Hello,

We sell science toys under our own name and have them made under contract. For our walking-robot range we want a solar-powered robot kit that children of eight and up build themselves. The first figure is an upright "zombie": it rolls across the floor with its arms stretched out, and the arms rise and fall in turn. It does not have to take real steps. We expect to sell 200,000 kits a year.

The child builds it with bare hands, without tools, screws or glue. No joint may need a push of more than 50 N, and everything the child joins must come apart again. More figures will follow from the same pieces, so the drive unit needs spare places to mount a head and to take off power. The contract factory should assemble only what a child cannot do.

There is no battery. The supply is 1.5 V and 0.2 W in full sun. The child must be able to tilt the solar panel towards the sun through at least 60 degrees, and it must stay where it is put. Reversing the robot should be a simple job by hand.

In full sun, on a dry, hard, level floor, it should travel at 70 mm/s or more, and each arm should swing through at least 25 degrees. It must not fall over on a slope of 5 degrees, whichever way it faces.

Built, it may be up to 160 mm high, 105 mm wide and 125 mm long with the arms out, and weigh up to 120 g.

Please send us your proposal with the reasons behind it.

Kind regards,
Product manager, science toys

The designer's answer:

**What 0.2 W has to move**

1. **Loads.** At the mass limit the robot weighs 0.12 × 9.81 = 1.2 N. For rolling and rocking the arms I allow 3 N mm at the main axle, to be measured on first samples. The hardest loads come from the child, who pushes joints home with up to 50 N.

2. **One motor for wheels and arms.** Two motors in parallel would share the panel's 130 mA, so each would give about half the torque, and the second adds 11 g. I take one brushed motor of the 030 size, 15.5 × 12 × 18.6 mm, and drive everything from it.

3. **A ratio of 120 to 1.** The motor gives about 0.15 mN m at 7,000 rpm.
   - Two reductions, 8:44 and 10:42, make 23 to 1. At 88% a mesh that is 0.15 × 23 × 0.77 = 2.7 N mm, less than the load, and the wheels would turn at 300 rpm.
   - Four reductions, 8:44, 10:42, 10:42 and 42:52, give 0.15 × 120 × 0.6 = 10.8 N mm at 58 rpm. That is 3.6 times the load.

4. **Two shafts for three fine meshes.** The first compound gear runs free on the output shaft and the second on a plain shaft 13 mm away. Both shafts are 2 mm steel. One moulded carrier holds the motor's boss and bearings for both shafts, so these three meshes start from one piece; the left side plate supports the shafts' far ends. The box is 38 mm wide, 42 high without its two horns, and 46 deep.

**Rolling without stepping**

5. **Three points on the floor.** One 24.8 mm roller runs between the front legs and two 29.6 mm toothed wheels run outside the rear legs. Four wheels would stand more safely, but a rigid frame on four wheels can lift a driven one on an uneven floor. The price is a support triangle that is narrow at the front. The rails therefore carry the front legs and roller out ahead of the box. Over the 38.5 mm wheelbase the two diameters lean the figure forward by 3.6 degrees, and by the pieces' masses the whole weight sits 18.6 mm behind the roller and some 73 mm up. The wheels' treads stand 37.3 mm out, so the triangle's sides pass 18.6 × 37.3 / 53.5 = 13 mm from the weight, and the robot should tip at about 10 degrees. With neck and head fully forward, the head's roughly 18 g come at most 24 mm forward, and lowering the raised hand adds 0.4 mm: 18 × 24 / 109 + 0.4 = 4.4 mm. That leaves 9.9 mm, or about 7.7 degrees. With the front legs right under the box, on a 30.5 mm wheelbase, it would be only about 3.6 degrees.

6. **An idler down to the wheels.** The crank axle is 35.3 mm from the rear axle. Two equal gears meshing directly would have a pitch radius of 17.6 mm, and the wheel's radius is only 14.8 mm, so the lower gear would hit the floor. Gears of 20, 18 and 20 teeth at module 1 keep the same speed. The largest disc then clears the floor by about 2.6 mm.

**Arms that rise in turn**

7. **Crank, link and lever.** A crank pin sliding in a slotted arm, 46.4 mm from the shoulder, would swing it by 2 × asin(8.3/46.4) = 21 degrees, which is too little. With a link to a 32 mm lever, the same 8.3 mm throw gives 30 degrees. The cranks stand half a turn apart, so one arm rises as the other falls. Wrists are friction joints that the child sets.

**Joints for eight-year-old hands**

8. **Split pins in 3 mm holes.** Plain press pegs alone would need every hole right to a few hundredths, while ordinary moulded sizes scatter by about 0.1 mm. The main pins have a 2.95 mm shank that slips and two prongs with barbs 0.3 mm proud. The barbs' 45 degree ramps let go at about 20 N (estimate). These pins are acetal, which springs and runs well in ABS. Pivots are 3.8 mm in 4 mm holes, with a shoulder that sets the side play.

9. **Axles in halves.** A through shaft would need its wheel forced on between the legs. Instead, a sleeve goes on each side of the wheel, and a journal clicks in from outside each leg or rail. Hexagons of 3, 4.2 and 9 mm across flats carry the torque.

10. **Spare places.** The output shaft ends in a 3 mm hexagon socket on each side. The deck and both covers have the same 4 mm socket for a head.

**Keeping the panel in the sun**

11. **Panel on a hinged head.** A fixed level panel gets half the light when the sun is 30 degrees up. The 40 × 35 mm panel forms the top of the head, and the neck has two friction hinges 14 mm apart. Each slit acetal eye is sprung 0.12 mm on its 4.2 mm peg. When new, it should hold about 17 N mm where the head asks 5; sprung acetal relaxes, so the hold must also be tested after warm storage. A foam pad lifts the panel against its frame.

12. **Leads that reverse it.** The panel feeds two coil-spring terminals at the back of the head. The motor's leads end in 0.8 mm pins that push between the coils. Swapping them reverses the robot, and pulling one stops it. The leads are knotted under the deck against a pull (the knot isn't drawn yet) and loop behind the neck with slack for both hinges.

**Making 200,000 kits**

- At this volume all 48 plastic designs are injection moulded, with 0.7 degrees of draft on most walls.
- ABS: plates, rails, legs, arms, head, wheels and axle sleeves. Acetal: pins, fine gears, idler and neck feet. Polycarbonate: tinted covers and eye lenses.
- Barbed pins are moulded lying, so barbs and slits need no slides. The head frame, head shell, tie rods and lenses do need slides.
- Shafts are cut and headed from steel wire. Pads are die-cut from self-adhesive foam.
- Bought: motor, panel, spring terminals and lead pins.

**Order of building**

1. The factory puts the motor into the carrier and presses on the pinion, and presses the output gear onto its shaft. It also solders the panel's leads to the spring terminals and crimps the pins on the motor's leads.
2. On the right side plate, the child fits pad, sleeve, tie rods and carrier, then shafts, gears, the other sleeve, deck and covers. The left plate closes the box.
3. Right rail, crank axle, cross rod and left rail follow, then the legs.
4. Idler, rear and front axles go in, each followed at once by its two journals.
5. Wheels, cranks, arms and links go on from outside.
6. Head and neck are built, plugged into the deck and connected.

For service or another figure, the pins pull out in reverse order.

**Check against the brief**

| Target | Verdict |
|---|---|
| No tools, screws or glue | met but for two self-adhesive pads that the child sticks on; the factory must apply them, or recesses hold plain ones |
| Push of 50 N at most | to be tested; estimated at 10 to 40 N a fit, but the left plate closes seven at once (four cover pegs, two tie rods and the deck), 70 N or more; it must go on corner by corner, or its fits be eased |
| Comes apart by hand | to be tested; barbs let go at about 20 N, but the neck's square hook must be pushed back with a fingernail, and the flush plugs pushed out with another pin |
| Little factory assembly | met; two pressed groups, and the soldered and crimped leads |
| Spare mounting and drive places | met |
| 1.5 V, 0.2 W | met; 1.5 × 0.13 = 0.195 W |
| Panel tilt of 60 degrees | met; 82 at the upper hinge alone |
| Panel stays put | to be tested |
| Reversing by hand | met; swap two pins |
| 70 mm/s | to be tested; 58 rpm × 93 mm = 90 mm/s at the motor's estimated rated point |
| Arm swing of 25 degrees | met; 30 |
| 5 degree slope | to be tested; it should tip at about 10 with the neck upright, and at about 7.7 with head and hands fully forward (point 5) |
| 160 × 105 × 125 mm | met; 136 high (150 with the head tipped right up), 91 wide, 109 long |
| 120 g | estimated at 109; to be weighed |

**Weak spots, accepted or open**

- The front stands on a single roller, so the robot tips past one side of it first (point 5).
- A hand set to hang straight down can meet the front leg or rail as its arm falls; the child must set it further forward. Open: the wrist needs a stop, which the model lacks.
- The child's press fits are only 0.02 mm tight, so the moulds must be tuned at their first trial. Open: if sizes still scatter by more than that from shot to shot, these fits need sprung lands like the plugs'.
- Split pin tips show at the wrists and front legs.
- Eighteen plugs in the arms and hands are there only for looks.
- It stops in shade.

design.py (build123d, millimetres) builds the pieces and their assembly, and ends with product, the parts list, where each made piece names the folder of its shop programs. Its other words: bodies: what moves as one, the first standing still; joins: how the copies of a body hold; joints: a tree, each at 0 in the pose drawn; flexible: thin and springy; loops: pins that close a linkage; couples: gears, screws, belts and cables; rolls: how it runs on the floor; cables: drawn only; order: each copy with the way it comes from, and how far; show: about six seconds of the product at work; along: threaded on before the wire is fixed; yearly: how many are made in a year; spec: the ratings, loads, sizes and flows of such a product; drives: what moves each axis; tools: tool points with their payload. Part 1 of 2:

FILE: design.py
"""Solar robot kit, built as the Zombie: it rolls on toothed wheels while two cranks rock its arms."""
import math

from build123d import *


# Places are (y, z) in the torso's frame, from the output shaft: y backward, z up the legs. The robot's left is +x.


def polar(start, length, angle):
    return (start[0] + length * math.cos(math.radians(angle)), start[1] + length * math.sin(math.radians(angle)))


def bearing(start, end):
    return math.degrees(math.atan2(end[1] - start[1], end[0] - start[0]))


# The kit's pins and holes
DRAFT = 0.7
HOLE, PIVOT, PLAY = 3, 3.8, 0.2
SLIP, TIGHT, PRESSED = 0.05, 0.02, 0.05  # on the diameter: a solid shank's play, a fit that the builder pushes home, a fit from the maker's press
PIN, RUN_HOLE = HOLE - SLIP, PIVOT + PLAY
BOSS = 5.6
BARB, BARB_W, TIP, SPLIT, PRONG = 0.3, 1.6, 1.2, 3.5, 1  # each pin ends in two barbed prongs
BARB_ROOM, CATCH_CHAMFER = HOLE + 2 * BARB + 0.3, 0.4
PRONG_SPRUNG, EYE_SPRUNG, NECK_SPRUNG, WRIST_SPRUNG = 0.05, 0.08, 0.12, 0.2  # by how much each is bent when it is fitted
LEAD_IN, GRIP, SHORT_GRIP = 0.4, 2.8, 2  # a deep seat is straight for the grip's length, and drafted beyond it
SEAM = 0.12  # the bead along a mould's parting
HEAD_D, SHORT_HEAD, LONG_HEAD = 4.8, 2.5, 4
FLAT_HEAD, SINK_D, SINK = 1.2, HEAD_D + 0.3, 1.3
JOURNAL, SMALL_HEX, BIG_HEX, HEX_LENGTH = 4, 3, 4.2, 5.5
SOCKET, SOCKET_DEPTH = 4, 3.2
PILOT_D, PILOT_H = 5, 1.1  # each rail stands on two pilots in its side plate

# Drive box
BOX_X, BOX_Y, BOX_BOTTOM, BOX_TOP = 19, 19, -12.5, 29.5
PLATE_WALL, PLATE_RIM, PLATE_BOSS, SHOULDER_BOSS = 1.5, 3, 4.5, 6
COVER_Y, COVER_HALF, COVER_WALL, COVER_MOUNT = 21, 2, 1.3, 7
COVER_RIBS, COVER_FIELD = (-1.1, 16.4), 0.25
TAB_Z, TAB_W, TAB_T, TAB_HOLE = (-5, 23), 4.8, 2, 2.2
LUG_HOLES = [(-15, -5), (15, -5)]
UPPER_HOLES = [(-13.5, 20.5), (-11.5, 24.5), (13.5, 20.5), (11.5, 24.5)]
MIDDLE_HOLES = [(-7, 9), (7, 9)]
SMALL_HOLE, HORN = (-2.5, 24), (-7.2, 31.2)
SHOULDER = UPPER_HOLES[0]
DECK_Y, DECK_Z, DECK_T, DECK_GROOVE = BOX_Y - PLAY, 19.3, 1.4, 3.8
LEAD_SLOT = (11, 14.5)  # (x, y) in the deck

# Gearbox: 8 to 44, 10 to 42, 10 to 42, 42 to 52, which is 120 to 1
FINE, SHIFT = 0.5, 0.3
PINION_TEETH, RED_TEETH, HUB_TEETH, WHEEL_TEETH, CRANK_TEETH = 8, 44, 10, 42, 52
OUTPUT = (0, 0)
GEAR_RISE = 38
MOTOR = polar(OUTPUT, FINE * (PINION_TEETH + RED_TEETH) / 2, GEAR_RISE)
GREEN = polar(OUTPUT, FINE * (HUB_TEETH + WHEEL_TEETH) / 2, 180 - GEAR_RISE)
SHAFT, SHAFT_CHAMFER, SHAFT_HALF, ROUND_SHAFT = 2, 0.2, 20, 17.2
SHAFT_BORE = SHAFT + 0.1  # of the red and green gears, and of the output shaft's bearing in the carrier
SHAFT_COLLAR_D, SHAFT_COLLAR, SQUARE, SQUARE_LENGTH = 3.2, (9.6, 10.4), 1.5, 2.5
CARRIER_X, CARRIER_WALL, CARRIER_TOP, POST_PEG, POSTS = 2.6, 1.5, 15.9, 4.5, [(-2.5, 12.5), (-9, 1)]
CARRIER_BACK, STRUTS = 19.3, [(4.5, 13), (15.2, 3.2)]
PINION_X, RED_X, GREEN_X, OUTPUT_X, RED_END, GREEN_END = 4.7, 5.2, 7.6, 10, 9.3, 12.8
PINION_LENGTH, GEAR_WEB, RED_HUB_D, RED_HUB = 3.9, 1, 4.2, 0.6
RED_W, GREEN_W, OUTPUT_W, OUTPUT_LENGTH = 1.4, 1.6, 2.4, 4
MOTOR_D, MOTOR_FLATS, MOTOR_LENGTH, MOTOR_SHAFT, MOTOR_BOSS = 15.5, 12, 18.6, 1.5, 4.8  # size 030
MOTOR_TAGS, MOTOR_SHAFT_END = 5.8, 5
PAD_D, PAD_T = 8, 2
MOTOR_NOTCH, MOTOR_ROOM = 8, 0.6  # width and depth of the notch in the right plate's rim
OUTLET_D, OUTLET_X, OUTLET_END, OUTLET_FLANGE_D = 5.6, 16, 23.5, 7.6
OUTLET_FLANGE = BOX_X - PLATE_WALL - PLAY - OUTLET_X
TIE_D, TIE_SEAT, TIE_BOSS, TIE_HALF = 5.3, 5.7, 7.8, 16.5
TIE_CATCH, WINDOW_L, WINDOW_W = TIE_HALF - 3.2, 1.6, HOLE + 2 * BARB + PLAY

# Chassis
COARSE, DISC_TEETH, IDLER_TEETH = 1, 20, 18  # tooth counts
IDLER_SPAN = COARSE * (DISC_TEETH + IDLER_TEETH) / 2
WHEELBASE = 38.5  # the roller stands ahead of the box, so that the robot keeps its feet with head and hands forward
CRANK = polar(OUTPUT, FINE * (WHEEL_TEETH + CRANK_TEETH) / 2, -86.5)
IDLER = polar(CRANK, IDLER_SPAN, -46.5)
REAR = polar(IDLER, IDLER_SPAN, -90)
FRONT = polar(REAR, WHEELBASE, 180)
RAIL_T, LUG_T, RAIL_BAND, RAIL_HUB, RAIL_BOSS = 2, 4, 6, 6.8, 3.4
LEG_X = BOX_X + RAIL_T
LEG_W, LEG_T, FOOT_T, LEG_PITCH, LEG_FOOT, LEG_TOP = 13.4, 4.5, 3.3, 6.4, 4, 36.5
LEG_MID_ROW, LEG_TOP_ROW, LEG_WEB = 13.8, 32.5, 2
LEG_Y = [axle[0] + LEG_PITCH / 2 for axle in (FRONT, REAR)]
CROSS_ROD = (FRONT[0], FRONT[1] + LEG_TOP_ROW)
LEG_PINS = [(FRONT[0] + LEG_PITCH, CROSS_ROD[1]), (REAR[0], CROSS_ROD[1])]
TAIL_PIN = (REAR[0] + LEG_PITCH, REAR[1] + LEG_MID_ROW)
ROD_D = 5.2
HUB_X, COLLAR_X, COLLAR_T, COLLAR_AF, SLEEVE_END = 2.4, 9.5, 2.5, 9, LEG_X - PLAY
SLEEVE_STEP, SLEEVE_NOSE = 16.5, 5.4
ROLLER_D, WHEEL_D, WHEEL_LUGS, WHEEL_X, WHEEL_T = 24.8, 29.6, 14, 30.5, 11.5
CRANK_D, CRANK_T, THROW = 22, 5.5, 8.3
CRANK_PARTING, WHEEL_PARTING, WHEEL_FACE = CRANK_T - 1.5, 6.8, WHEEL_T - 1.8
CRANK_SEAT, CRANK_HEAD_D, CRANK_PIN_SEAT = 3.2, 5.4, CRANK_T - SINK
SLEEVE_LEDGE = SLEEVE_END - HUB_X - HEX_LENGTH
DISC_D, IDLER_WEB = 24, 1.4
LEAN = math.degrees(math.asin((WHEEL_D - ROLLER_D) / 2 / WHEELBASE))

# Arms
ARM_X, LOBE_T, LOBE_REACH, LOBE_EDGE, LOBE_CENTRE = 26, 5.5, 20, 3, (11, -1.8)
LOBE_RADIUS = math.dist(LOBE_CENTRE, (LOBE_REACH, 0)) + LOBE_EDGE
LOBE_INNER_HOLE, LOBE_OUTER_HOLE, LOBE_RIB = (5.2, 0), (17.4, 4.7), (14.2, 15.2)
SPACER = 4.1
OUTER_X = ARM_X + LOBE_T + PLAY + SPACER
INNER_X = ARM_X - PLAY - LOBE_T
LEVER_W, LEVER_T, LEVER_TAIL, LEVER_LUMP = 6.4, 4.4, 32, (33.5, -6.3)
TAIL_BOSS, TAIL_SEAT = OUTER_X - PLAY - ARM_X, 5.5
LINK_T, LINK_FOOT, LINK_ELBOW, LINK_EYE = 5.5, 8, (-0.5, 27.5), (9, 37)
CRANK_ANGLE = 8  # of the left crank; the right one is half a turn on
HAND_ANGLE = {1: 2, -1: 65}  # above the level, left and right

# Neck and head; head sizes are (v backward, w up) from the ears' axis
FOOT_H, FOOT_T_EYE, FOOT_D, NECK_LENGTH, NECK_X = 6.3, 4, 12, 14, 5
NECK_CHEEK, NECK_PARTING, NECK_BACK = FOOT_T_EYE / 2 + 0.1, 3.4, 7
FOOT_EYE, NECK_PEG, FOOT_CHANNEL, FOOT_CHANNEL_H, FOOT_PRONG = 6.8, 4.2, 5.6, 1.3, 1.2
HOOK_X, HOOK_Y, HOOK_T, HOOK_ROOT, HOOK_CATCH = -0.6, (5.9, 8.1), 1.3, 2.6, 3.8
NECK_LOW = (2.5, DECK_Z + DECK_T + FOOT_H)
NECK_HIGH = polar(NECK_LOW, NECK_LENGTH, 90)
HEAD_PITCH, HEAD_HINGE = 20, (6, -6)
FRAME_X, FRAME_FRONT, FRAME_BACK, RIM_W, FRAME_TOP = 19.5, -30, 19.6, 7, 9.2
SHELL_X, SHELL_WALL, FACE_V, CHIN_W, SHELL_BACK, BROW_V = 18, 1.5, -16.5, -6.5, 18, -27
PANEL_W, PANEL_L, PANEL_V, PANEL_BOARD, PANEL_LEDGE = 35, 40, -4.5, 1, 1.5
PANEL_ROOM, DOME_ROOM, PANEL_BACK = 0.3, 0.4, RIM_W + PLAY  # the board is cut to 0.2 and rolled to 0.1, and its resin is poured
PANEL_PAD_V, PAD_SQUEEZE = -1.6, 0.6  # a pad lifts the panel against the frame's ledge
EYE_X, EYE_W, BEZEL_D, BEZEL_L, LENS_D, LENS_SEAT, LENS_STEM = 8.9, -0.3, 12.4, 7, 9.4, 4.6, 3.6
EAR_D, EAR_T, EAR_FLOOR, EAR_CAP = 13.6, 3, 1.2, 8.4
BARREL, BARREL_D, BARRELS, BARREL_CUP, DIMPLE = (21.7, 8.6), 6.8, [(6.6, 11.8), (17.2, 23)], 4.2, 1.2
SPRING_D, SPRING_WIRE, SPRING_TURNS, SPRING_FREE, SPRING_L = 3.2, 0.4, 19, 14, 13
LEAD_PIN, TERMINAL_X = 0.8, 14.5
KNUCKLES, KNUCKLE_NOTCH, CLIPS = [(0.9, 4.6), (5.6, 9.1), (10.9, 15.5), (17.3, 19.4)], 2.8, (-16.4, -10, 0, 10, 16.4)


# Sketches

def disc(d, *centres):
    with BuildSketch() as sketch:
        with Locations(*(centres or [(0, 0)])):
            Circle(d / 2)
    return sketch.sketch


def hexagon(flats, corner=0):
    with BuildSketch() as sketch:
        RegularPolygon(flats / 2, 6, major_radius=False)
        if corner:
            fillet(sketch.vertices(), corner)
    return sketch.sketch


def outline(points, corner=0):
    with BuildSketch() as sketch:
        clockwise = sum(a[0] * b[1] - a[1] * b[0] for a, b in zip(points, [*points[1:], points[0]])) < 0
        Polygon(*(points[::-1] if clockwise else points), align=None)
        if corner:
            fillet(sketch.vertices(), corner)
    return sketch.sketch


def oblong(x0, x1, y0, y1, corner=0):
    return outline([(x0, y0), (x1, y0), (x1, y1), (x0, y1)], corner)


def square(side):
    return oblong(-side / 2, side / 2, -side / 2, side / 2)


def bar(start, end, d):
    with BuildSketch() as sketch:
        with Locations(((start[0] + end[0]) / 2, (start[1] + end[1]) / 2)):
            SlotCenterToCenter(math.dist(start, end), d, rotation=bearing(start, end))
    return sketch.sketch


def ring_of(radius, count, first=0):
    return [polar((0, 0), radius, first + 360 * k / count) for k in range(count)]


def toothed(module, teeth, shift=0):
    """Involute teeth of 20 degrees, thinned by a tenth of the module and shortened on pinions; the first points along +x."""
    pitch, pressure = module * teeth / 2, math.radians(20)
    base, root = pitch * math.cos(pressure), pitch - module * (1.25 - shift)
    tip = pitch + module * (shift + (1 if teeth > 20 else 0.9))
    thick = module * (math.pi / 2 + 2 * shift * math.tan(pressure) - 0.1)
    involute = lambda a: math.tan(a) - a
    half = lambda r: math.degrees(thick / 2 / pitch + involute(pressure) - involute(math.acos(min(base / r, 1))))
    foot = max(base, root)
    radii = [foot, foot + 0.45 * (tip - foot), tip]
    flank = lambda r, way, turn=0: polar((0, 0), r, turn + way * half(r))
    with BuildLine() as tooth:
        for way in (-1, 1):
            ThreePointArc(*[flank(r, way) for r in radii])
            if root < foot:
                Line(flank(root, way), flank(foot, way))
        Line(flank(tip, -1), flank(tip, 1))
        Line(flank(root, 1), flank(root, -1, 360 / teeth))
    face = Face(Wire([edge.rotate(Axis.Z, 360 * k / teeth) for k in range(teeth) for edge in tooth.edges()]))
    return face if face.normal_at().Z > 0 else -face


# Features

def rise(sketch, z0, z1, draft=DRAFT, mode=Mode.ADD):
    """Extrudes a sketch from height z0 to z1; the draft narrows it on the way."""
    root = Plane((0, 0, z0), z_dir=(0, 0, z1 - z0))
    solids = extrude(sketch.moved(Location((0, 0, z0))), amount=abs(z1 - z0), dir=root.z_dir, mode=Mode.PRIVATE).solids()
    if draft:
        solids = [solid.draft([face for face in solid.faces() if abs(face.normal_at().Z) < 0.5], root, draft) for solid in solids]
    add(solids, mode=mode)


def slab(sketch, low, parting, high):
    """Extrudes a sketch both ways from the mould's parting, with draft."""
    rise(sketch, parting, high)
    rise(sketch, parting, low)


def pocket(sketch, mouth, floor, draft=DRAFT):
    rise(sketch, mouth, floor, draft, Mode.SUBTRACT)


def bore(sketch, z0, z1):
    rise(sketch, z0, z1, 0, Mode.SUBTRACT)


def lead_in(d, centres, z, way, size=0.3):
    """Chamfers the mouths of holes in a face at height z that looks up (1) or down (-1)."""
    with Locations(*[Location((x, y, z - way * size / 2), (90 - 90 * way, 0, 0)) for x, y in centres]):
        Cone(d / 2, d / 2 + size, size, mode=Mode.SUBTRACT)


def side_lead_in(d, mouth, outward, size=0.3):
    """Chamfers the mouth of a hole that doesn't run along z."""
    with Locations(Plane(mouth, z_dir=outward).offset(-size / 2)):
        Cone(d / 2, d / 2 + size, size, mode=Mode.SUBTRACT)


def flare(sketch, z, way, size=0.3):
    """Chamfers the mouth of a socket of any section."""
    pocket(sketch, z - way * size, z, -45)


def seam(sketch, z):
    """The bead that the mould's parting leaves; the sketch is its crest."""
    for way in (-1, 1):
        rise(sketch, z, z + way * 1.5 * SEAM, 45)


def turned(profile, mode=Mode.ADD):
    """Revolves a (radius, z) profile about z."""
    revolve(Plane.XZ * outline(profile), Axis.Z, mode=mode)


def peg(d, z0, z1, centres=((0, 0),)):
    """A straight peg from its root z0 to its chamfered tip z1."""
    way = math.copysign(1, z1 - z0)
    rise(disc(d, *centres), z0, z1 - way * LEAD_IN, 0)
    with Locations(*[Location((x, y, z1 - way * LEAD_IN / 2), (90 - 90 * way, 0, 0)) for x, y in centres]):
        Cone(d / 2, d / 2 - 0.3, LEAD_IN)


def ridge(profile):
    """Two opposite lands, toward +x and -x, from a (radius, z) profile."""
    ring = revolve(Plane.XZ * outline(profile), Axis.Z, mode=Mode.PRIVATE)
    add(ring & Box(20, BARB_W, 200, mode=Mode.PRIVATE))


def slit(hole, z0, z1, prong=PRONG):
    """Parts a shank into two prongs; the slit runs through along y."""
    half = hole / 2 - prong
    extrude(Plane.XZ * oblong(-half, half, z0, z1, 0.4), amount=hole, both=True, mode=Mode.SUBTRACT)


def barbs(hole, catch, way, split=SPLIT, prong=PRONG):
    """A split tip that clicks in behind the end of a hole. Its ramp of 45 degrees takes up the tolerances,
    and lets go at a pull of about 20 N, since the kit is taken apart for its other figures."""
    r = hole / 2
    peg(hole, catch - way * 0.2, catch + way * TIP)
    ridge([(x, catch + way * z) for x, z in ((PRONG / 4, 0), (r, 0), (r + BARB, BARB), (r + BARB, BARB + 0.15), (r - 0.2, TIP), (PRONG / 4, TIP))])
    slit(hole, catch - way * split, catch + way * 2 * TIP, prong)


def barbed_peg(hole, root, catch, split=SPLIT, prong=PRONG):
    """The solid shank slips through its holes; only the ends of the prongs are tight."""
    way, shank, land = math.copysign(1, catch - root), (hole - SLIP) / 2, (hole + PRONG_SPRUNG) / 2
    turned([(0, root), (shank, root), (shank, catch - way * 1.5), (land, catch - way * 1.1), (land, catch), (0, catch)])
    barbs(hole, catch, way, split, prong)


def lands(hole, middle, sprung):
    """Two low lands with a ramp at each end, which press in a hole."""
    r = (hole - SLIP) / 2
    ridge([(x, middle + z) for x, z in ((r - 0.5, 0.7), (r - 0.02, 0.7), ((hole + sprung) / 2, 0.3), ((hole + sprung) / 2, -0.3), (r - 0.02, -0.7), (r - 0.5, -0.7))])


def sprung_eye(hole, z0, z1, prong=0.85):
    """An eye in a shank, whose sides spring in a hole; the pin's end stays plain."""
    lands(hole, (z0 + z1) / 2, EYE_SPRUNG)
    slit(hole, z0, z1, prong)


def barbed_key(root, catch):
    """A small hexagon with its barbs on two flats and its leading corners coned off. Its socket is drafted, and grips only the prongs."""
    way, r = math.copysign(1, catch - root), (SMALL_HEX + TIGHT) / 2
    with BuildPart(mode=Mode.PRIVATE) as shank:
        rise(hexagon(2 * r).rotate(Axis.Z, 90), root, catch, 0)
        turned([(0, root), (r + 0.4, root), (r + 0.4, catch - way), (r + 0.02, catch), (0, catch)], Mode.INTERSECT)
    add(shank.part)
    barbs(SMALL_HEX, catch, way)


def spigot(sketch, root, tip):
    """A peg of any section for a socket: drafted at its root, straight where it grips, tapered at its tip."""
    knee, neck = [tip - math.copysign(length, tip - root) for length in (GRIP, LEAD_IN)]
    rise(sketch, knee, root, -DRAFT)
    rise(sketch, knee, neck, 0)
    rise(sketch, neck, tip, 30)


def key(flats, root, tip):
    spigot(hexagon(flats + TIGHT), root, tip)


def socket(sketch, mouth, floor, grip=GRIP):
    """A deep hole: drafted from its mouth, straight where it grips."""
    knee = floor - math.copysign(grip, floor - mouth)
    pocket(sketch, knee, mouth, -DRAFT)
    bore(sketch, knee, floor)


def outer_edges(part, z):
    """The outer edges of the flat faces at height z."""
    faces = [f for f in part.faces().filter_by(Plane.XY) if abs(f.center().Z - z) < 1e-4]
    return [edge for face in faces for edge in face.outer_wire().edges()]


# Drive box

def side_plate(carries_motor):
    """Outer face on z = 0, inside toward -z."""
    edge = [(-BOX_Y, BOX_BOTTOM), (BOX_Y, BOX_BOTTOM), (BOX_Y, BOX_TOP), (4, BOX_TOP), (0, 27.9), (-4, 29.3), (-4.8, 32.3), (-6.2, 33.8), (-8.2, 33.8), (-9.6, 32.3), (-10.4, BOX_TOP), (-BOX_Y, 28.8)]
    tabs = [(way * COVER_Y, z) for way in (-1, 1) for z in TAB_Z]
    with BuildPart() as plate:
        slab(outline(edge, 1.2), -PLATE_RIM, -PLATE_WALL / 2, 0)
        fillet(outer_edges(plate, 0), 0.4)
        pocket(oblong(1.3 - BOX_Y, BOX_Y - 1.3, BOX_BOTTOM + 1.3, 26.3, 1) + oblong(-8.5, -5.9, 26, 32.3, 1), -PLATE_RIM, -PLATE_WALL)
        for y, z in tabs:
            way = math.copysign(1, y)
            rise(disc(TAB_W, (y, z)) + oblong(y, way * (BOX_Y - 1), z - TAB_W / 2, z + TAB_W / 2), 0, -TAB_T, 0)
        rise(disc(TIE_BOSS, *LUG_HOLES), -1, -PLATE_BOSS)
        for k in (0, 2):
            rise(bar(*UPPER_HOLES[k:k + 2], BOSS), -1, -PLATE_BOSS)
        rise(disc(BOSS - 0.2, SHOULDER), -PLATE_BOSS, -SHOULDER_BOSS)
        rise(oblong(-8, 8, DECK_Z - 1.2, DECK_Z + DECK_T + 1.2), -1, -DECK_GROOVE)
        groove = oblong(-8.5, 8.5, DECK_Z + TIGHT / 2, DECK_Z + DECK_T - TIGHT / 2)  # it holds the deck upright while the box is built
        bore(groove, -PLATE_WALL, -DECK_GROOVE)
        flare(groove, -DECK_GROOVE, -1, LEAD_IN)
        if carries_motor:
            spigot(disc(HOLE + TIGHT, *POSTS), -PLATE_WALL, -PLATE_WALL - POST_PEG)
            notch = oblong(MOTOR[0], BOX_Y + 1, MOTOR[1] - MOTOR_NOTCH / 2, MOTOR[1] + MOTOR_NOTCH / 2)
            pocket(notch, -PLATE_RIM, MOTOR_ROOM - PLATE_RIM)  # the rim clears the motor's end, so only the pad bears on it
        else:
            thrust = GREEN_END + PLAY - BOX_X
            rise(disc(4.6, GREEN), -1, thrust)
            socket(disc(SHAFT + SLIP, GREEN), thrust, -PLATE_WALL)
            lead_in(SHAFT + SLIP, [GREEN], thrust, -1, LEAD_IN)
        holes, seat = UPPER_HOLES + MIDDLE_HOLES, TIE_HALF - BOX_X
        bore(disc(HOLE, *holes) + disc(TAB_HOLE, *tabs) + disc(OUTLET_D + 0.3) + disc(1.6, SMALL_HOLE), 0, -TAB_T)
        socket(disc(HOLE, *holes), -SHOULDER_BOSS, -PLATE_WALL / 2)
        bore(disc(HOLE, *LUG_HOLES), 0, seat)
        bore(disc(TIE_SEAT, *LUG_HOLES), seat, -PLATE_BOSS)  # the tie rods stand in these seats
        bore(disc(PILOT_D + 0.1, *LUG_HOLES), 0, -PILOT_H - 0.1)
        pocket(disc(2.6, HORN), 0, -0.3, 45)
        lead_in(HOLE, holes, 0, 1, 0.2)
        lead_in(PILOT_D + 0.1, LUG_HOLES, 0, 1)
        lead_in(TIE_SEAT, LUG_HOLES, -PLATE_BOSS, -1)
        lead_in(TAB_HOLE, tabs, -TAB_T, -1, LEAD_IN)
        lead_in(OUTLET_D + 0.3, [OUTPUT], -PLATE_WALL, -1)
    return plate.part


def make_left_side_plate():
    return side_plate(False)


def make_right_side_plate():
    return mirror(side_plate(True), Plane.XY)


def make_cover():
    """Chest and back. The pegs lie in z = 0, the face looks to +z."""
    half = [(3, -9.8), (3.6, BOX_BOTTOM), (BOX_X, BOX_BOTTOM)]
    for z in TAB_Z:
        low, high = z - TAB_W / 2 - PLAY, z + TAB_W / 2 + PLAY
        half += [(BOX_X, low), (BOX_X - TAB_T, low), (BOX_X - TAB_T, high), (BOX_X, high)]
    half += [(BOX_X, BOX_TOP), (11.5, BOX_TOP), (7.5, 20.3)]
    edge = half + [(-x, y) for x, y in reversed(half)]
    with BuildSketch() as hollow:
        add(outline(edge))
        offset(amount=-COVER_WALL, kind=Kind.INTERSECTION)
    floor, field, mount = COVER_HALF - COVER_WALL, COVER_HALF - COVER_FIELD, (0, COVER_MOUNT)
    side_holes = [(x, y) for x in (-13.6, 13.6) for y in (4.5, 9.5)]
    with BuildPart() as cover:
        slab(outline(edge, 0.8), -COVER_HALF, 0, COVER_HALF)
        fillet(outer_edges(cover, COVER_HALF), 0.5)
        pocket(hollow.sketch, -COVER_HALF, floor)
        rise(disc(7, mount) + bar(*side_holes[:2], BOSS) + bar(*side_holes[2:], BOSS), 1, field - SOCKET_DEPTH)
        for y in COVER_RIBS:
            rise(oblong(1 - BOX_X, BOX_X - 1, y, y + 1), 1, -0.8)
        pocket(oblong(1.6 - BOX_X, BOX_X - 1.6, COVER_RIBS[0] + 0.5, COVER_RIBS[1] + 0.5, 0.8), COVER_HALF, field, 30)
        bore(disc(SOCKET, mount) + disc(HOLE, *side_holes), -COVER_HALF, COVER_HALF)
        lead_in(SOCKET, [mount], field, 1)
        lead_in(HOLE, side_holes, field, 1)
        with Locations(*[(way * (BOX_X - TAB_T + 0.65), z, 0) for way in (-1, 1) for z in TAB_Z]):
            pegs = Cylinder((TAB_HOLE + TIGHT) / 2, 2.1, rotation=(0, 90, 0), mode=Mode.PRIVATE)
        add(pegs.chamfer(LEAD_IN, None, pegs.edges().filter_by(GeomType.CIRCLE)))
    return cover.part


def foot_keys(mount, z, way):
    """Two lugs beside a socket, which stand in the neck foot's channel and keep it from swivelling"""
    half = FOOT_CHANNEL / 2 - SLIP
    for side in (-1, 1):
        rise(oblong(side * 3.4, side * 4.6, mount[1] - half, mount[1] + half), z, z + way * 0.6)
        rise(oblong(side * 3.41, side * 4.59, mount[1] - half + 0.01, mount[1] + half - 0.01), z + way * 0.6, z + way, 30)


def make_deck():
    """Underside on z = 0; the socket takes the neck foot."""
    tongue, narrow, mount = BOX_X - PLATE_WALL - 0.1, BOX_X - PLATE_BOSS - PLAY, (0, NECK_LOW[0])
    notch = BOX_X - SHOULDER_BOSS - TIP - 0.3
    half = [(narrow, -DECK_Y), (narrow, SHOULDER[0] - 3), (notch, SHOULDER[0] - 3), (notch, SHOULDER[0] + 3), (narrow, SHOULDER[0] + 3),
            (narrow, -9), (tongue, -9), (tongue, 9), (narrow, 9), (narrow, DECK_Y)]
    with BuildPart() as deck:
        slab(outline(half + [(-x, y) for x, y in reversed(half)], 0.6), 0, DECK_T / 2, DECK_T)
        for way in (-1, 1):
            for face, inward in ((0, 1), (DECK_T, -1)):  # the tongues' lead-in
                corner = outline([(way * (tongue - 0.6), face), (way * (tongue + 0.2), face), (way * (tongue + 0.2), face + inward * LEAD_IN)])
                extrude(Plane.XZ * corner, amount=DECK_Y, both=True, mode=Mode.SUBTRACT)
        rise(disc(6.8, mount), 0, DECK_T - SOCKET_DEPTH)
        foot_keys(mount, DECK_T, 1)
        bore(disc(SOCKET, mount) + bar(polar(LEAD_SLOT, 1.2, 180), polar(LEAD_SLOT, 1.2, 0), 2), DECK_T - SOCKET_DEPTH, DECK_T)
        lead_in(SOCKET, [mount], DECK_T, 1)
    return deck.part


def motor_section(grow=0, centre=(0, 0)):
    x, y = centre
    return disc(MOTOR_D + 2 * grow, centre) & oblong(x - MOTOR_D, x + MOTOR_D, y - MOTOR_FLATS / 2 - grow, y + MOTOR_FLATS / 2 + grow)


def make_motor_carrier():
    """It locates the motor and both shafts, and so sets the fine meshes. The motor's face bears on z = 0; its cradle and the posts reach to -z"""
    reach, cup, thrust = CARRIER_X + BOX_X - PLATE_WALL, RED_X - CARRIER_X, RED_X - RED_HUB - PLAY - CARRIER_X
    edge = [(-14, 11), (-12.5, -2.5), (2, -3.6), (6, 0.2), (20, 0.2), (20, CARRIER_TOP), (-5, CARRIER_TOP)]
    with BuildPart() as carrier:
        slab(outline(edge, 2.5) & oblong(-20, CARRIER_BACK, -9, 20), 0, CARRIER_WALL / 2, CARRIER_WALL)
        rise(motor_section(1.5, MOTOR), 0, -9)
        pocket(motor_section(0.2, MOTOR), -9, 0)
        pocket(oblong(MOTOR[0], 22, COVER_MOUNT - 2.6, COVER_MOUNT + 2.6), -9, 0)  # room for the neck's peg in the back cover
        rise(disc(3.2, *STRUTS), CARRIER_WALL, BOX_X - PLATE_WALL - PLAY / 2 - CARRIER_X, 1.5)  # they bear on the left plate, against the pad
        rise(disc(6, *POSTS), 0, -reach)
        socket(disc(HOLE, *POSTS), -reach, POST_PEG + PLAY - reach, SHORT_GRIP)
        pocket(disc(2.8, *POSTS), POST_PEG + PLAY - reach, CARRIER_WALL)
        lead_in(HOLE, POSTS, -reach, -1)
        rise(disc(4.6, GREEN), 0, -3.6)
        socket(disc(SHAFT + SLIP, GREEN), CARRIER_WALL, -2.5)
        lead_in(SHAFT + SLIP, [GREEN], CARRIER_WALL, 1, 0.25)
        rise(disc(5.6, GREEN) - disc(2.6, GREEN) - disc(FINE * RED_TEETH + 3.6), CARRIER_WALL, GREEN_X - PLAY / 2 - CARRIER_X)  # the green gear's thrust face
        rise(disc(RED_HUB_D + 2.4), CARRIER_WALL, cup)  # the red gear's hub lies in this cup until the shaft comes
        pocket(disc(RED_HUB_D + 2 * PLAY), cup, thrust)
        rise(disc(4.4), 0, -1.2)
        bore(disc(MOTOR_BOSS + SLIP, MOTOR) + disc(SHAFT_BORE), -1.2, thrust)
        lead_in(SHAFT_BORE, [OUTPUT], thrust, 1)
        lead_in(MOTOR_BOSS + SLIP, [MOTOR], 0, -1)
    return carrier.part


def make_motor():
    with BuildPart() as motor:
        rise(motor_section(), 0, -MOTOR_LENGTH, 0)
        fillet(outer_edges(motor, 0), 0.6)
        rise(disc(MOTOR_BOSS), 0, 1.2, 0)
        for x in (-MOTOR_TAGS, MOTOR_TAGS):
            rise(oblong(x - 0.15, x + 0.15, -0.8, 0.8), -MOTOR_LENGTH, -MOTOR_LENGTH - 1.2, 0)
        bore(disc(MOTOR_SHAFT + 0.04), 1.2, -10)
    return motor.part


def make_motor_shaft():
    with BuildPart() as shaft:
        peg(MOTOR_SHAFT, -9.9, MOTOR_SHAFT_END)
    return shaft.part


def make_pad():
    with BuildPart() as pad:
        rise(disc(PAD_D), 0, PAD_T, 0)
    return pad.part


def make_pinion():
    """Its blind bore stops on the end of the motor's shaft, 0.6 clear of the carrier"""
    with BuildPart() as pinion:
        rise(toothed(FINE, PINION_TEETH, SHIFT), 0, PINION_LENGTH, 0)
        bore(disc(MOTOR_SHAFT - PRESSED), 0, CARRIER_X + MOTOR_SHAFT_END - PINION_X)
        lead_in(MOTOR_SHAFT - PRESSED, [(0, 0)], 0, -1)
    return pinion.part


def gear_wheel(teeth, width, hub, hub_end=0):
    """A fine wheel from z = 0, its web thinned from below."""
    rise(toothed(FINE, teeth, -SHIFT), 0, width, 0)
    pocket(disc(FINE * teeth - 4), 0, width - GEAR_WEB)
    rise(disc(hub), width - GEAR_WEB, hub_end)


def make_red_gear():
    """It runs free on the output shaft, between the carrier and the shaft's collar."""
    length = RED_END - RED_X
    with BuildPart() as gear:
        gear_wheel(RED_TEETH, RED_W, RED_HUB_D, -RED_HUB)
        rise(toothed(FINE, HUB_TEETH, SHIFT), RED_W, length, 0)
        bore(disc(SHAFT_BORE), -RED_HUB, length)
        lead_in(SHAFT_BORE, [(0, 0)], length, 1)
    return gear.part


def make_green_gear():
    length = GREEN_END - GREEN_X
    with BuildPart() as gear:
        gear_wheel(WHEEL_TEETH, GREEN_W, 5)
        rise(toothed(FINE, HUB_TEETH, SHIFT), GREEN_W, length, 0)
        bore(disc(SHAFT_BORE), 0, length)
        lead_in(SHAFT_BORE, [(0, 0)], 0, -1)
    return gear.part


def make_output_gear():
    """The maker presses it over the shaft's one knurl, up to the collar."""
    stop = SHAFT_COLLAR[1] - OUTPUT_X
    with BuildPart() as gear:
        gear_wheel(WHEEL_TEETH, OUTPUT_W, 5.4, stop)
        rise(disc(5.4), OUTPUT_W, OUTPUT_LENGTH)
        bore(disc(SHAFT - PRESSED), 0, OUTPUT_LENGTH)
        lead_in(SHAFT - PRESSED, [(0, 0)], stop, -1)
    return gear.part


def steel_shaft(length):
    with BuildPart() as shaft:
        rise(disc(SHAFT), 0, length, 0)
        chamfer(shaft.edges().filter_by(GeomType.CIRCLE), SHAFT_CHAMFER)
    return shaft.part


def make_output_shaft():
    """A collar stops the output gear, and a square at each end drives a sleeve"""
    length = 2 * SHAFT_HALF
    with BuildPart() as shaft:
        add(steel_shaft(length))
        rise(disc(SHAFT_COLLAR_D), *[SHAFT_HALF + x for x in SHAFT_COLLAR], 0)
        for end in (0, length - SQUARE_LENGTH):
            bore(disc(2 * SHAFT) - square(SQUARE), end, end + SQUARE_LENGTH)
    return shaft.part


def make_round_shaft():
    return steel_shaft(ROUND_SHAFT)


def make_output_sleeve():
    """The output shaft's journal. It slips on the shaft's square until its floor meets the end, and the side plate keeps it there by its flange.
    The hexagon socket drives the kit's other figures"""
    flange, length, floor = OUTLET_FLANGE, OUTLET_END - OUTLET_X, SHAFT_HALF - OUTLET_X
    pilot = floor - SQUARE_LENGTH + PLAY
    with BuildPart() as sleeve:
        rise(disc(OUTLET_FLANGE_D), flange, 0)
        rise(disc(OUTLET_D + 0.06), flange, length, 0.5)
        chamfer(outer_edges(sleeve, length), LEAD_IN)
        bore(disc(SHAFT + SLIP), 0, pilot)
        bore(square(SQUARE + SLIP) & disc(SHAFT + SLIP), pilot, floor)
        bore(hexagon(SMALL_HEX), length, floor + 1)
        lead_in(SHAFT + SLIP, [(0, 0)], 0, -1)
        lead_in(SQUARE + SLIP, [(0, 0)], pilot, -1, 0.24)
        flare(hexagon(SMALL_HEX), length, 1)
    return sleeve.part


def make_tie_rod():
    """Its ends stand on the floors of seats in the side plates. Behind each socket is a window wider than the barbs,
    so the ledge runs all round and a lug pin clicks in at any turn"""
    neck = TIE_CATCH - WINDOW_L - 1.2
    with BuildPart() as rod:
        cored_rod(neck, 3, TIE_D)
        for way in (-1, 1):
            peg(TIE_SEAT + TIGHT, way * neck, way * TIE_HALF)
            window = oblong(-WINDOW_W / 2, WINDOW_W / 2, way * TIE_CATCH, way * (TIE_CATCH - WINDOW_L))
            extrude(Plane.XZ * window, amount=TIE_SEAT, both=True, mode=Mode.SUBTRACT)
            bore(disc(HOLE), way * TIE_HALF, way * TIE_CATCH)
            lead_in(HOLE, [(0, 0)], way * TIE_HALF, way)
    return rod.part


# Chassis

def make_left_rail():
    """Inner face on z = 0, against the side plate; the legs lie on its thin parts."""
    back = LEG_Y[1] + LEG_W / 2
    gap0, gap1 = CRANK[0] - 7.3, LEG_Y[1] - LEG_W / 2 - PLAY
    toe = FRONT[0] - 3  # the rail reaches out ahead of the box to the front leg
    ledge, top, bottom = REAR[1] + LEG_TOP + PLAY, -11.5, CROSS_ROD[1] - 4
    lug, lug_top = 3.5, LUG_HOLES[0][1] + 3.5
    (y0, _), (y1, _) = LUG_HOLES
    tail = TAIL_PIN[0] - 2.8
    edge = [(toe, bottom), (gap0, bottom), (gap0, CRANK[1] - 7), (gap1, CRANK[1] - 7), (gap1, bottom), (tail, bottom), (tail, TAIL_PIN[1] - 3.5), (back, TAIL_PIN[1] - 3.5),
            (back, top - 2), (y1 + lug, top - 2), (y1 + lug, lug_top), (y1 - lug, lug_top), (y1 - lug, top - 1.5), (6, top), (-3, top), (y0 + lug, top - 2.5),
            (y0 + lug, lug_top), (-BOX_Y, lug_top), (-BOX_Y, top - 2.5), (toe, top - 2.5)]
    shape = outline(edge, 1.2)
    holes = LUG_HOLES + [CROSS_ROD, (15, -16.4)]
    with BuildPart() as rail:
        rise(shape, RAIL_T, 0)
        rise(shape & oblong(-30, 30, ledge, 0), RAIL_T, LUG_T)
        band = outline([(-9.5, ledge), (gap0, ledge), (gap0, CRANK[1] - 6.7), (gap1, CRANK[1] - 6.7), (gap1, ledge), (back - 0.3, ledge), (back - 0.3, top - 2.3),
                        (y1 - lug, top - 2.3), (6, top - 0.3), (-3, top - 0.3), (-8, top - 2.3)], 1.1)
        rise(band, RAIL_T, RAIL_BAND)
        pocket(oblong(18, back - 1.5, ledge + 1.2, top - 3.5, 0.8) + oblong(-6.5, 0.9, ledge + 1.2, top - 3.2, 0.8) + oblong(2.1, 12, ledge + 1.2, top - 3.2, 0.8), RAIL_BAND, RAIL_T)
        pocket(oblong(gap0 + 1.2, gap0 + 2.4, CRANK[1] - 5.4, ledge - 0.4, 0.4) + oblong(CRANK[0] + 4.3, gap1 - 1.2, CRANK[1] - 5.4, ledge - 0.4, 0.8), RAIL_BAND, RAIL_T + 1)
        pocket(oblong(gap0 + 3.5, CRANK[0] + 3.2, CRANK[1] - 5.5, CRANK[1] - 4, 0.5), RAIL_BAND, RAIL_T)
        pocket(oblong(toe + 1.2, y0 + 3.9, ledge + 1.2, top - 3.6, 0.6) + [oblong(y - 2.3, y + 2.3, top - 1.8, top + 2.6, 0.6) for y in (y0, y1)], LUG_T, RAIL_T)
        rise(disc(7, CRANK), RAIL_BAND, RAIL_HUB)
        rise(disc(BOSS - 0.2, *LEG_PINS, TAIL_PIN), 0, -RAIL_BOSS)
        peg(PILOT_D, 0, -PILOT_H, LUG_HOLES)
        bore(disc(HOLE, *holes), -PILOT_H, LUG_T)
        socket(disc(HOLE, *LEG_PINS, TAIL_PIN), -RAIL_BOSS, RAIL_T)
        socket(disc(JOURNAL + PLAY, CRANK) + disc(HOLE, holes[-1]), RAIL_HUB, RAIL_T)
        pocket(disc(SLEEVE_NOSE + 0.5, CRANK), 0, RAIL_T)  # it cradles the crank axle until the stub comes
        lead_in(SLEEVE_NOSE + 0.5, [CRANK], 0, -1, LEAD_IN)
        lead_in(JOURNAL + PLAY, [CRANK], RAIL_HUB, 1)
        lead_in(HOLE, LUG_HOLES, LUG_T, 1)
        lead_in(HOLE, [*LEG_PINS, TAIL_PIN], RAIL_T, 1)
        lead_in(HOLE, [CROSS_ROD], 0, -1)
    return rail.part


def make_right_rail():
    return mirror(make_left_rail(), Plane.XY)


def make_leg():
    """Inner face on z = 0, the axle holes on y = 0."""
    half, parting, step = LEG_W / 2, LEG_WEB, 4.5
    row = lambda y: [(-LEG_PITCH / 2, y), (LEG_PITCH / 2, y)]
    with BuildPart() as leg:
        slab(oblong(-half, half, -LEG_FOOT, LEG_TOP, 1.2), 0, parting, LEG_T)
        fillet(outer_edges(leg, LEG_T) + outer_edges(leg, 0), 0.35)
        seam(oblong(-half - SEAM, half + SEAM, -LEG_FOOT - SEAM, LEG_TOP + SEAM, 1.2 + SEAM), parting)
        bore(oblong(-LEG_W, LEG_W, -2 * LEG_FOOT, step), FOOT_T, LEG_T)
        pocket(oblong(1.15 - half, half - 1.15, 1.6 - LEG_FOOT, step - 0.4, 0.5) - disc(BOSS, *row(0)), FOOT_T, FOOT_T - 0.5, 0)
        for way in (-1, 1):
            for low, high in ((step + 1.2, LEG_MID_ROW - 2.7), (IDLER_SPAN + 3.7, LEG_TOP_ROW - 3.6)):
                window = oblong(way * 0.55, way * (half - 1.15), low, high, 0.7)
                pocket(window, LEG_T, parting + 0.6)
                pocket(window, 0, parting - 0.6)
        bore(disc(JOURNAL + PLAY, *row(0), *row(IDLER_SPAN)) + disc(HOLE, *row(LEG_MID_ROW), *row(LEG_TOP_ROW)), 0, LEG_T)
        bore(disc(HEAD_D + PLAY, *row(IDLER_SPAN)), FOOT_T, LEG_T)
        bore(disc(SINK_D, *row(LEG_TOP_ROW)), LEG_T - SINK, LEG_T)
        lead_in(HOLE, row(LEG_MID_ROW), LEG_T, 1)
        lead_in(HOLE, row(LEG_TOP_ROW), LEG_T - SINK, 1, CATCH_CHAMFER)
        lead_in(HOLE, row(LEG_MID_ROW) + row(LEG_TOP_ROW), 0, -1)
        lead_in(JOURNAL + PLAY, row(0) + row(IDLER_SPAN), FOOT_T, 1)
    return leg.part


def cored_rod(half, windows, d=ROD_D):
    """A round rod along z, cored from its hidden side, +y."""
    rise(disc(d), -half, half, 0)
    pitch = (2 * half - 2) / windows
    for k in range(windows):
        z = 1 - half + pitch * k
        extrude(Plane.XZ.offset(-d / 2) * oblong(-0.9, 0.9, z + 0.6, z + pitch - 0.6, 0.6), amount=d - 1.6, taper=1, mode=Mode.SUBTRACT)


def make_cross_rod():
    with BuildPart() as rod:
        cored_rod(BOX_X, 5)
        for way in (-1, 1):
            turned([(0, way * BOX_X), (3.2, way * BOX_X), (3.2, way * (BOX_X - 0.9)), (ROD_D / 2 - 0.1, way * (BOX_X - 1.5)), (0, way * (BOX_X - 1.5))])
            barbed_peg(HOLE, way * BOX_X, way * (LEG_X + LEG_T - SINK - CATCH_CHAMFER))
    return rod.part


def make_axle_sleeve():
    """Half an axle; z = 0 bears on the hub of a wheel or gear."""
    collar, length = COLLAR_X - HUB_X, SLEEVE_END - HUB_X
    depth = HEX_LENGTH + PLAY
    with BuildPart() as sleeve:
        rise(hexagon(7.1, 1.2), collar, 0)
        rise(hexagon(COLLAR_AF, 2.5), collar, collar + COLLAR_T, 0)
        fillet(outer_edges(sleeve, collar + COLLAR_T), 0.4)
        rise(disc(6), collar + COLLAR_T, SLEEVE_STEP - HUB_X)
        rise(disc(SLEEVE_NOSE + 0.1), SLEEVE_STEP - HUB_X, length)
        socket(hexagon(BIG_HEX), 0, depth, SHORT_GRIP)
        socket(hexagon(SMALL_HEX), length, SLEEVE_LEDGE)
        pocket(disc(4), depth, SLEEVE_LEDGE)
        flare(hexagon(BIG_HEX), 0, -1, LEAD_IN)
        flare(hexagon(SMALL_HEX), length, 1)
    return sleeve.part


def wheel_hub(parting, d=8):
    """A hub with a hexagon for an axle sleeve on each side."""
    end = HUB_X + HEX_LENGTH
    for way in (-1, 1):
        if way * HUB_X != parting:
            rise(disc(d), parting, way * HUB_X)
        key(BIG_HEX, way * HUB_X, way * end)
    for way in (-1, 1):
        pocket(disc(2), way * end, parting, 0.5)


def spokes(count, inner, outer, width=1):
    return Sketch() + [bar(polar((0, 0), inner, 360 * k / count), polar((0, 0), outer, 360 * k / count), width) for k in range(count)]


def make_roller():
    with BuildPart() as roller:
        slab(disc(ROLLER_D), -1.4, 0, 1.4)
        for way in (-1, 1):
            fillet(outer_edges(roller, way * 1.4), 0.4)
            pocket(disc(ROLLER_D - 2.8), way * 1.4, way * 0.6)
            rise(spokes(6, 4, ROLLER_D / 2 - 1.4), 0, way * 1.1)
            rise(disc(3, *ring_of(8, 3, 30)), 0, way * 1.2)
        wheel_hub(0, 9.4)
    return roller.part


def make_disc_gear():
    """A smooth disc with teeth on its far side."""
    with BuildPart() as gear:
        rise(toothed(COARSE, DISC_TEETH), 0, HUB_X, 0)
        rise(disc(DISC_D), HUB_X, 4.5)
        fillet(outer_edges(gear, 4.5), 0.4)
        pocket(disc(DISC_D - 2.8), 4.5, 3.6)
        rise(spokes(6, 6, DISC_D / 2 - 1.4), 3, 4.2)
        pocket(disc(11), 4.5, HUB_X)
        pocket(disc(14.6), 0, 1.1)
        wheel_hub(HUB_X)
    return gear.part


def make_idler_gear():
    with BuildPart() as gear:
        rise(toothed(COARSE, IDLER_TEETH), -4, HUB_X - 0.3, 0)
        pocket(disc(11.6), -4, 0.7)
        wheel_hub(IDLER_WEB)
    return gear.part


def make_crank_gear():
    """It meshes with the output gear. It is keyed on the collar of an axle sleeve, and its hub reaches to the rail, which keeps it there."""
    with BuildPart() as gear:
        rise(toothed(FINE, CRANK_TEETH, SHIFT), 0.2, 2.7, 0)
        pocket(disc(FINE * CRANK_TEETH - 4), 0.2, 1.4)
        slab(disc(12.6), 0, 2.6, COLLAR_T + 1.2)
        rise(disc(8.6), COLLAR_T + 1.2, BOX_X - 2 * PLAY - COLLAR_X)
        bore(hexagon(COLLAR_AF - TIGHT, 2.4), 0, COLLAR_T)
        flare(hexagon(COLLAR_AF - TIGHT, 2.4), 0, -1)
        pocket(disc(6.3), COLLAR_T, BOX_X - COLLAR_X)
    return gear.part


def disc_face(z, pin_holes, back):
    """The outer face that crank and toothed wheel share: a notched rim, a sunk field, a hub ring and four eyes."""
    pocket(disc(1.8, *ring_of(CRANK_D / 2 + 0.1, 12, 15)), z, z - 1)
    pocket(disc(CRANK_D - 2.8), z, z - 0.5)
    rise(disc(8) + disc(4.8, *pin_holes), z - 1, z)
    bore(disc(HOLE, *pin_holes, *ring_of(6.4, 2, 45)), z - 2, z)
    socket(disc(HOLE, *pin_holes), back, z - 1.5)
    lead_in(HOLE, pin_holes, z, 1)


def make_crank():
    eyes, parting = ring_of(THROW, 4), CRANK_PARTING
    with BuildPart() as crank:
        slab(disc(CRANK_D), 0, parting, CRANK_T)
        fillet(outer_edges(crank, CRANK_T) + outer_edges(crank, 0), 0.35)
        seam(disc(CRANK_D + 2 * SEAM), parting)
        pocket(disc(CRANK_D - 2.6), 0, CRANK_T - 1.8)
        rise(disc(7.8), parting, 0)
        rise(disc(5, *eyes) + spokes(4, 3, 6, 2.4), parting, CRANK_T - CRANK_PIN_SEAT)
        disc_face(CRANK_T, eyes, 0)
        pocket(disc(BARB_ROOM, *eyes), 0, CRANK_T - CRANK_PIN_SEAT)
        pocket(disc(CRANK_HEAD_D + 0.3), CRANK_T, CRANK_SEAT)
        socket(hexagon(BIG_HEX), 0, CRANK_SEAT)
        flare(hexagon(BIG_HEX), CRANK_SEAT, 1)
    return crank.part


def make_toothed_wheel():
    eyes, tip = ring_of(THROW, 4), WHEEL_D / 2
    lugs = []
    for k in range(WHEEL_LUGS):
        lugs += [polar((0, 0), r, 360 * k / WHEEL_LUGS + a) for r, a in ((11.6, -8.5), (tip + 0.3, -2.8), (tip + 0.3, 2.8), (11.6, 8.5))]
    with BuildPart() as wheel:
        rise(outline(lugs) & disc(WHEEL_D), WHEEL_PARTING, WHEEL_PARTING - 3)
        rise(disc(CRANK_D), WHEEL_PARTING, WHEEL_T)
        fillet(outer_edges(wheel, WHEEL_T), 0.4)
        pocket(disc(CRANK_D - 2.6), WHEEL_PARTING - 3, WHEEL_FACE)
        rise(disc(7.6), WHEEL_FACE, 0)
        rise(spokes(8, 3.2, 4.8, 1.3), WHEEL_FACE, 0.4)
        rise(disc(5, *eyes) + spokes(4, 3, 6, 2.4), WHEEL_FACE, WHEEL_PARTING)
        disc_face(WHEEL_T, eyes, WHEEL_PARTING)
        socket(hexagon(SMALL_HEX), 0, WHEEL_PARTING)
        flare(hexagon(SMALL_HEX), 0, -1, LEAD_IN)
        pocket(disc(5.2), WHEEL_T, WHEEL_PARTING)
    return wheel.part


# Pins and stubs: z = 0 is the face of the head that bears, and the shank points to -z

def pin_head(d, height):
    turned([(0, 0), (d / 2, 0), (d / 2, height - 0.4), (d / 2 - 0.4, height), (0, height)])

def pin(height, catch, journal=0):
    """A pivot has a thicker journal, whose shoulder seats on the fixed piece and so sets the side play. A sunk pin is pulled by the piece under its head."""
    with BuildPart() as piece:
        pin_head(HEAD_D, height)
        if journal:
            rise(disc(PIVOT), 0, -journal, 0)
        barbed_peg(HOLE, -journal, -catch)
    return piece.part


def make_lug_pin():
    return pin(SHORT_HEAD, LUG_T + BOX_X - TIE_CATCH)


def make_shoulder_pin():
    journal = ARM_X + LOBE_T + PLAY - BOX_X
    return pin(SHORT_HEAD, journal + SHOULDER_BOSS, journal)


def make_grip_pin():
    return pin(LONG_HEAD, LOBE_T + LEVER_T)


def make_tail_pin():
    journal = LINK_T + 2 * PLAY
    return pin(LONG_HEAD, journal + TAIL_SEAT, journal)


def make_leg_pin():
    return pin(FLAT_HEAD, LEG_T - SINK + RAIL_T + RAIL_BOSS)


def make_crank_pin():
    journal = LINK_T - SINK + 2 * PLAY
    return pin(FLAT_HEAD, journal + SPACER + CRANK_PIN_SEAT, journal)


def make_wrist_pin():
    """A friction pin: a short, stiff eye grips the outer hand, and the lands on a long, soft one slip in the upper arm"""
    catch, eye = OUTER_X + LOBE_T - INNER_X - CATCH_CHAMFER, (5.8, 15.8)
    with BuildPart() as piece:
        pin_head(HEAD_D, FLAT_HEAD)
        barbed_peg(HOLE, 0, -catch)
        sprung_eye(HOLE, -0.5, -4.8)
        lands(HOLE, -sum(eye) / 2 - 0.2, WRIST_SPRUNG)
        slit(HOLE, -eye[0], -eye[1])
    return piece.part


def make_ear_plug():
    r = EAR_CAP / 2
    with BuildPart() as plug:
        turned([(0, 0), (2.4, 0), (r, 0.06), (r, 1.1), (r - 0.4, 1.45), (1, 1.55), (0, 1.55)])
        barbed_peg(HOLE, 0, SHELL_X - SHELL_WALL - FRAME_X - EAR_FLOOR)
    return plug.part


def make_plug():
    """The kit's shortest pin, plain at both ends: its coned head stops in a hole's chamfer. The hands carry them as knuckles."""
    half, r = LOBE_T / 2, HOLE / 2
    with BuildPart() as plug:
        turned([(0, half), (r + BARB, half), (r + BARB, half + BARB - CATCH_CHAMFER), (PIN / 2, half - CATCH_CHAMFER - SLIP / 2), (0, half - CATCH_CHAMFER - SLIP / 2)])
        peg(PIN, half - CATCH_CHAMFER, -half)
        sprung_eye(HOLE, 0.85 - half, half - 0.85)
    return plug.part


def make_spacer():
    with BuildPart() as spacer:
        slab(disc(TIE_D), 0, SPACER / 2, SPACER)
        bore(disc(HOLE), 0, SPACER)
        for z, way in ((0, -1), (SPACER, 1)):
            lead_in(HOLE, [(0, 0)], z, way, 0.2)  # a crank pin's shoulder seats outside it
    return spacer.part


AXLE_HEAD_X = LEG_X + FOOT_T + PLAY


def axle_end(journal):
    """A journal from z = 0 down, and the hexagon that goes into an axle sleeve."""
    rise(disc(JOURNAL), 0, -journal, 0)
    barbed_key(-journal, -journal - HEX_LENGTH)


def make_axle_pin():
    with BuildPart() as piece:
        pin_head(HEAD_D, 3)
        axle_end(AXLE_HEAD_X - SLEEVE_END)
    return piece.part


def make_wheel_stub():
    shoulder = WHEEL_X - AXLE_HEAD_X
    with BuildPart() as stub:
        rise(disc(HEAD_D), 0, shoulder, 0)
        barbed_key(shoulder, shoulder + WHEEL_PARTING)
        axle_end(AXLE_HEAD_X - SLEEVE_END)
    return stub.part


def make_crank_stub():
    """It passes through the crank, and holds it under its head; z = 0 is the crank's inner face."""
    with BuildPart() as stub:
        rise(hexagon(BIG_HEX + TIGHT).rotate(Axis.Z, 90), 0, CRANK_SEAT, 0)
        rise(disc(CRANK_HEAD_D), CRANK_SEAT, CRANK_SEAT + 1, 0)
        axle_end(ARM_X - SLEEVE_END)
    return stub.part


# Arms

def lobe_outline(inset=0):
    """One D-shaped lobe: a straight edge, and an arc that runs into the round end."""
    radius = LOBE_RADIUS - inset
    low, end = inset - LOBE_EDGE, (LOBE_REACH, 0)
    turn = bearing(LOBE_CENTRE, end)
    heel = (LOBE_CENTRE[0] - math.sqrt(radius ** 2 - (low - LOBE_CENTRE[1]) ** 2), low)
    with BuildSketch() as sketch:
        with BuildLine():
            Line(heel, (LOBE_REACH, low))
            ThreePointArc((LOBE_REACH, low), polar(end, -low, -45), polar(end, -low, turn))
            ThreePointArc(polar(end, -low, turn), polar(LOBE_CENTRE, radius, 90), heel)
        make_face()
    return sketch.sketch


def make_lobe():
    """The S-shaped piece of upper arms and hands, alike on both faces."""
    half, web, rim = LOBE_T / 2, 0.55, 1.15
    twice = lambda sketch: sketch + sketch.rotate(Axis.Z, 180)
    holes = [(way * u, way * v) for way in (-1, 1) for u, v in (LOBE_INNER_HOLE, LOBE_OUTER_HOLE, (LOBE_REACH, 0))]
    with BuildSketch() as field:
        add(lobe_outline(rim))
        add(disc(6.4) + disc(5, LOBE_INNER_HOLE) + oblong(-3, LOBE_INNER_HOLE[0], -3, 1.4), mode=Mode.SUBTRACT)
        add(bar(LOBE_OUTER_HOLE, (LOBE_REACH, 0), 2.4) + disc(5, LOBE_OUTER_HOLE, (LOBE_REACH, 0)) + oblong(18.5, 30, -5, 15), mode=Mode.SUBTRACT)
        add(oblong(*LOBE_RIB, -5, 15), mode=Mode.SUBTRACT)
    with BuildPart() as lobe:
        slab(twice(lobe_outline()), -half, 0, half)
        seam(twice(lobe_outline(-SEAM)), 0)
        for way in (-1, 1):
            pocket(twice(field.sketch), way * half, way * web, 0)
        bore(twice(field.sketch & disc(12, (7.8, -0.6))), -half, half)
        bore(disc(HOLE, *holes) + disc(RUN_HOLE), -half, half)
        for way in (-1, 1):
            lead_in(HOLE, holes, way * half, way, CATCH_CHAMFER)
            lead_in(RUN_HOLE, [(0, 0)], way * half, way)
    return lobe.part


def make_hand_spacer():
    """It spaces and aligns the two hand pieces, which the wrist pin keeps on it."""
    half = (OUTER_X - INNER_X - LOBE_T) / 2
    with BuildPart() as spacer:
        cored_rod(half, 1)
        for way in (-1, 1):
            peg(RUN_HOLE - SLIP, way * half, way * (half + LOBE_T))
            sprung_eye(RUN_HOLE, way * (half + 0.3), way * (half + LOBE_T - 0.9))
    return spacer.part


def make_left_arm_lever():
    """The T behind the upper arm, about the shoulder. Its bar lies under z = 0; stem and tail step out over it to pass the rail's lugs"""
    width, tail = LEVER_W, (LEVER_TAIL, 0)
    stem = outline([(5.4, -3.4), (11.8, -3.4), (15, -25), (8.6, -26)], 1)
    with BuildPart() as lever:
        rise(disc(width) + oblong(0, 27.6, -width / 2, width / 2) + outline([(5, 0), (11.4, 0), (12.4, -7.6), (6, -7.6)]), 0, -LEVER_T)
        rise(disc(width - 0.3), -LEVER_T, BOX_X + PLAY - ARM_X)
        rise(stem, 0, LEVER_T)
        rise(oblong(24, LEVER_TAIL, -width / 2, width / 2) + bar(tail, LEVER_LUMP, width), 0, LOBE_T)
        rise(disc(BOSS, tail), LOBE_T, TAIL_BOSS)
        pocket(bar((5.6, 0), (15, 0), 3.6), -LEVER_T, -1.3)
        pocket(disc(2.6, (25.3, 0), (9, -4.8)), -LEVER_T, -0.6)
        pocket(bar((9, -6.6), (11.5, -22.4), 3.8), LEVER_T, 1.3)
        pocket(oblong(25.2, 28.9, -1.9, 1.9, 0.6), LOBE_T, 1.3)
        socket(disc(RUN_HOLE) + disc(HOLE, (LOBE_REACH, 0)), BOX_X + PLAY - ARM_X, 0)
        socket(disc(HOLE, LEVER_LUMP), LOBE_T, 0)
        socket(disc(HOLE, tail), TAIL_BOSS, TAIL_BOSS - TAIL_SEAT)
        pocket(disc(BARB_ROOM + 0.1, tail), 0, TAIL_BOSS - TAIL_SEAT)
        for z, way in ((0, -1), (LOBE_T, 1)):
            lead_in(HOLE, [LEVER_LUMP], z, way, CATCH_CHAMFER)
        lead_in(RUN_HOLE, [(0, 0)], 0, 1)
        lead_in(HOLE, [(LOBE_REACH, 0)], 0, 1)
        lead_in(HOLE, [tail], TAIL_BOSS, 1, 0.2)
    return lever.part


def make_right_arm_lever():
    return mirror(make_left_arm_lever(), Plane.XY)


def make_link():
    """From the crank pin, at the origin, to the lever's tail; alike on both faces."""
    half, knee, brow = LINK_T / 2, (4.2, 33.1), (-0.5, 39.8)
    holes = [(0.4, 5.8), (0.1, 11.8), LINK_ELBOW, knee, (10.2, 31.9)]
    edge = bar((0, 0), LINK_ELBOW, 7.4) + disc(LINK_FOOT) + bar(LINK_ELBOW, knee, 6.4) + bar(knee, LINK_EYE, 6.4) + bar(LINK_EYE, holes[-1], 6) + bar(brow, LINK_EYE, 6) + bar(knee, holes[-1], 5.6) + bar(knee, (2.5, 38.5), 5)
    with BuildPart() as link:
        slab(edge, -half, 0, half)
        for x, y in ((-0.5, 42), (10.2, 39.5)):
            slab(oblong(x - 1.5, x + 1.5, y, y + 6.5, 0.6), -1.5, 0, 1.5)
        for way in (-1, 1):
            pocket(bar((0, 16.8), (-0.35, 23), 4.4) + disc(3.4, brow) + disc(2.4, (4, 38.1)) + disc(1.8, (2.1, 30.1)), way * half, way * 0.7)
            bore(disc(SINK_D), way * half, way * (half - SINK))
            lead_in(HOLE, holes, way * half, way, 0.5)
            lead_in(RUN_HOLE, [(0, 0)], way * (half - SINK), way, 0.25)
            lead_in(RUN_HOLE, [LINK_EYE], way * half, way, 0.25)
        bore(disc(HOLE, *holes) + disc(RUN_HOLE, (0, 0), LINK_EYE), -half, half)
    return link.part


# Neck and head

def make_neck_foot():
    """An eye about x at the origin, on a round foot with a peg below. One stands in the deck, one in the head.
    
    The eye is slit opposite its stem, and springs on the neck's peg: 0.8% of strain, and about 17 N mm where the head asks 5"""
    seat, r, hole = -FOOT_H, FOOT_D / 2, NECK_PEG - NECK_SPRUNG
    roof = seat + FOOT_CHANNEL_H
    with BuildPart() as foot:
        turned([(0, seat), (4, seat), (r, seat + 0.05), (r, seat + 2.1), (r - 0.4, seat + 2.4), (4, seat + 2.5), (3.7, seat + 3), (0, seat + 3.15)])
        for way in (-1, 1):
            extrude(Plane.YZ * oblong(-FOOT_CHANNEL / 2, FOOT_CHANNEL / 2, seat - 1, roof), amount=way * r, taper=-DRAFT, mode=Mode.SUBTRACT)
        with BuildPart(mode=Mode.PRIVATE) as prongs:
            barbed_peg(SOCKET, roof + 0.2, seat - SOCKET_DEPTH, SOCKET_DEPTH + FOOT_CHANNEL_H, FOOT_PRONG)
        add(prongs.part.rotate(Axis.Z, 90))
        ribs = [bar((0, 0), polar((0, 0), FOOT_EYE / 2 - 0.15, a), 1) for a in (125, 150, 175, 200)]
        extrude(Plane.YZ * (disc(FOOT_EYE) + oblong(-1.9, 1.9, seat + 2.5, 0) + ribs), amount=FOOT_T_EYE / 2, both=True)
        extrude(Plane.YZ * (disc(hole) + oblong(-0.5, 0.5, 0, FOOT_EYE)), amount=FOOT_T_EYE, both=True, mode=Mode.SUBTRACT)
        for way in (-1, 1):
            side_lead_in(hole, (way * FOOT_T_EYE / 2, 0, 0), (way, 0, 0))
    return foot.part
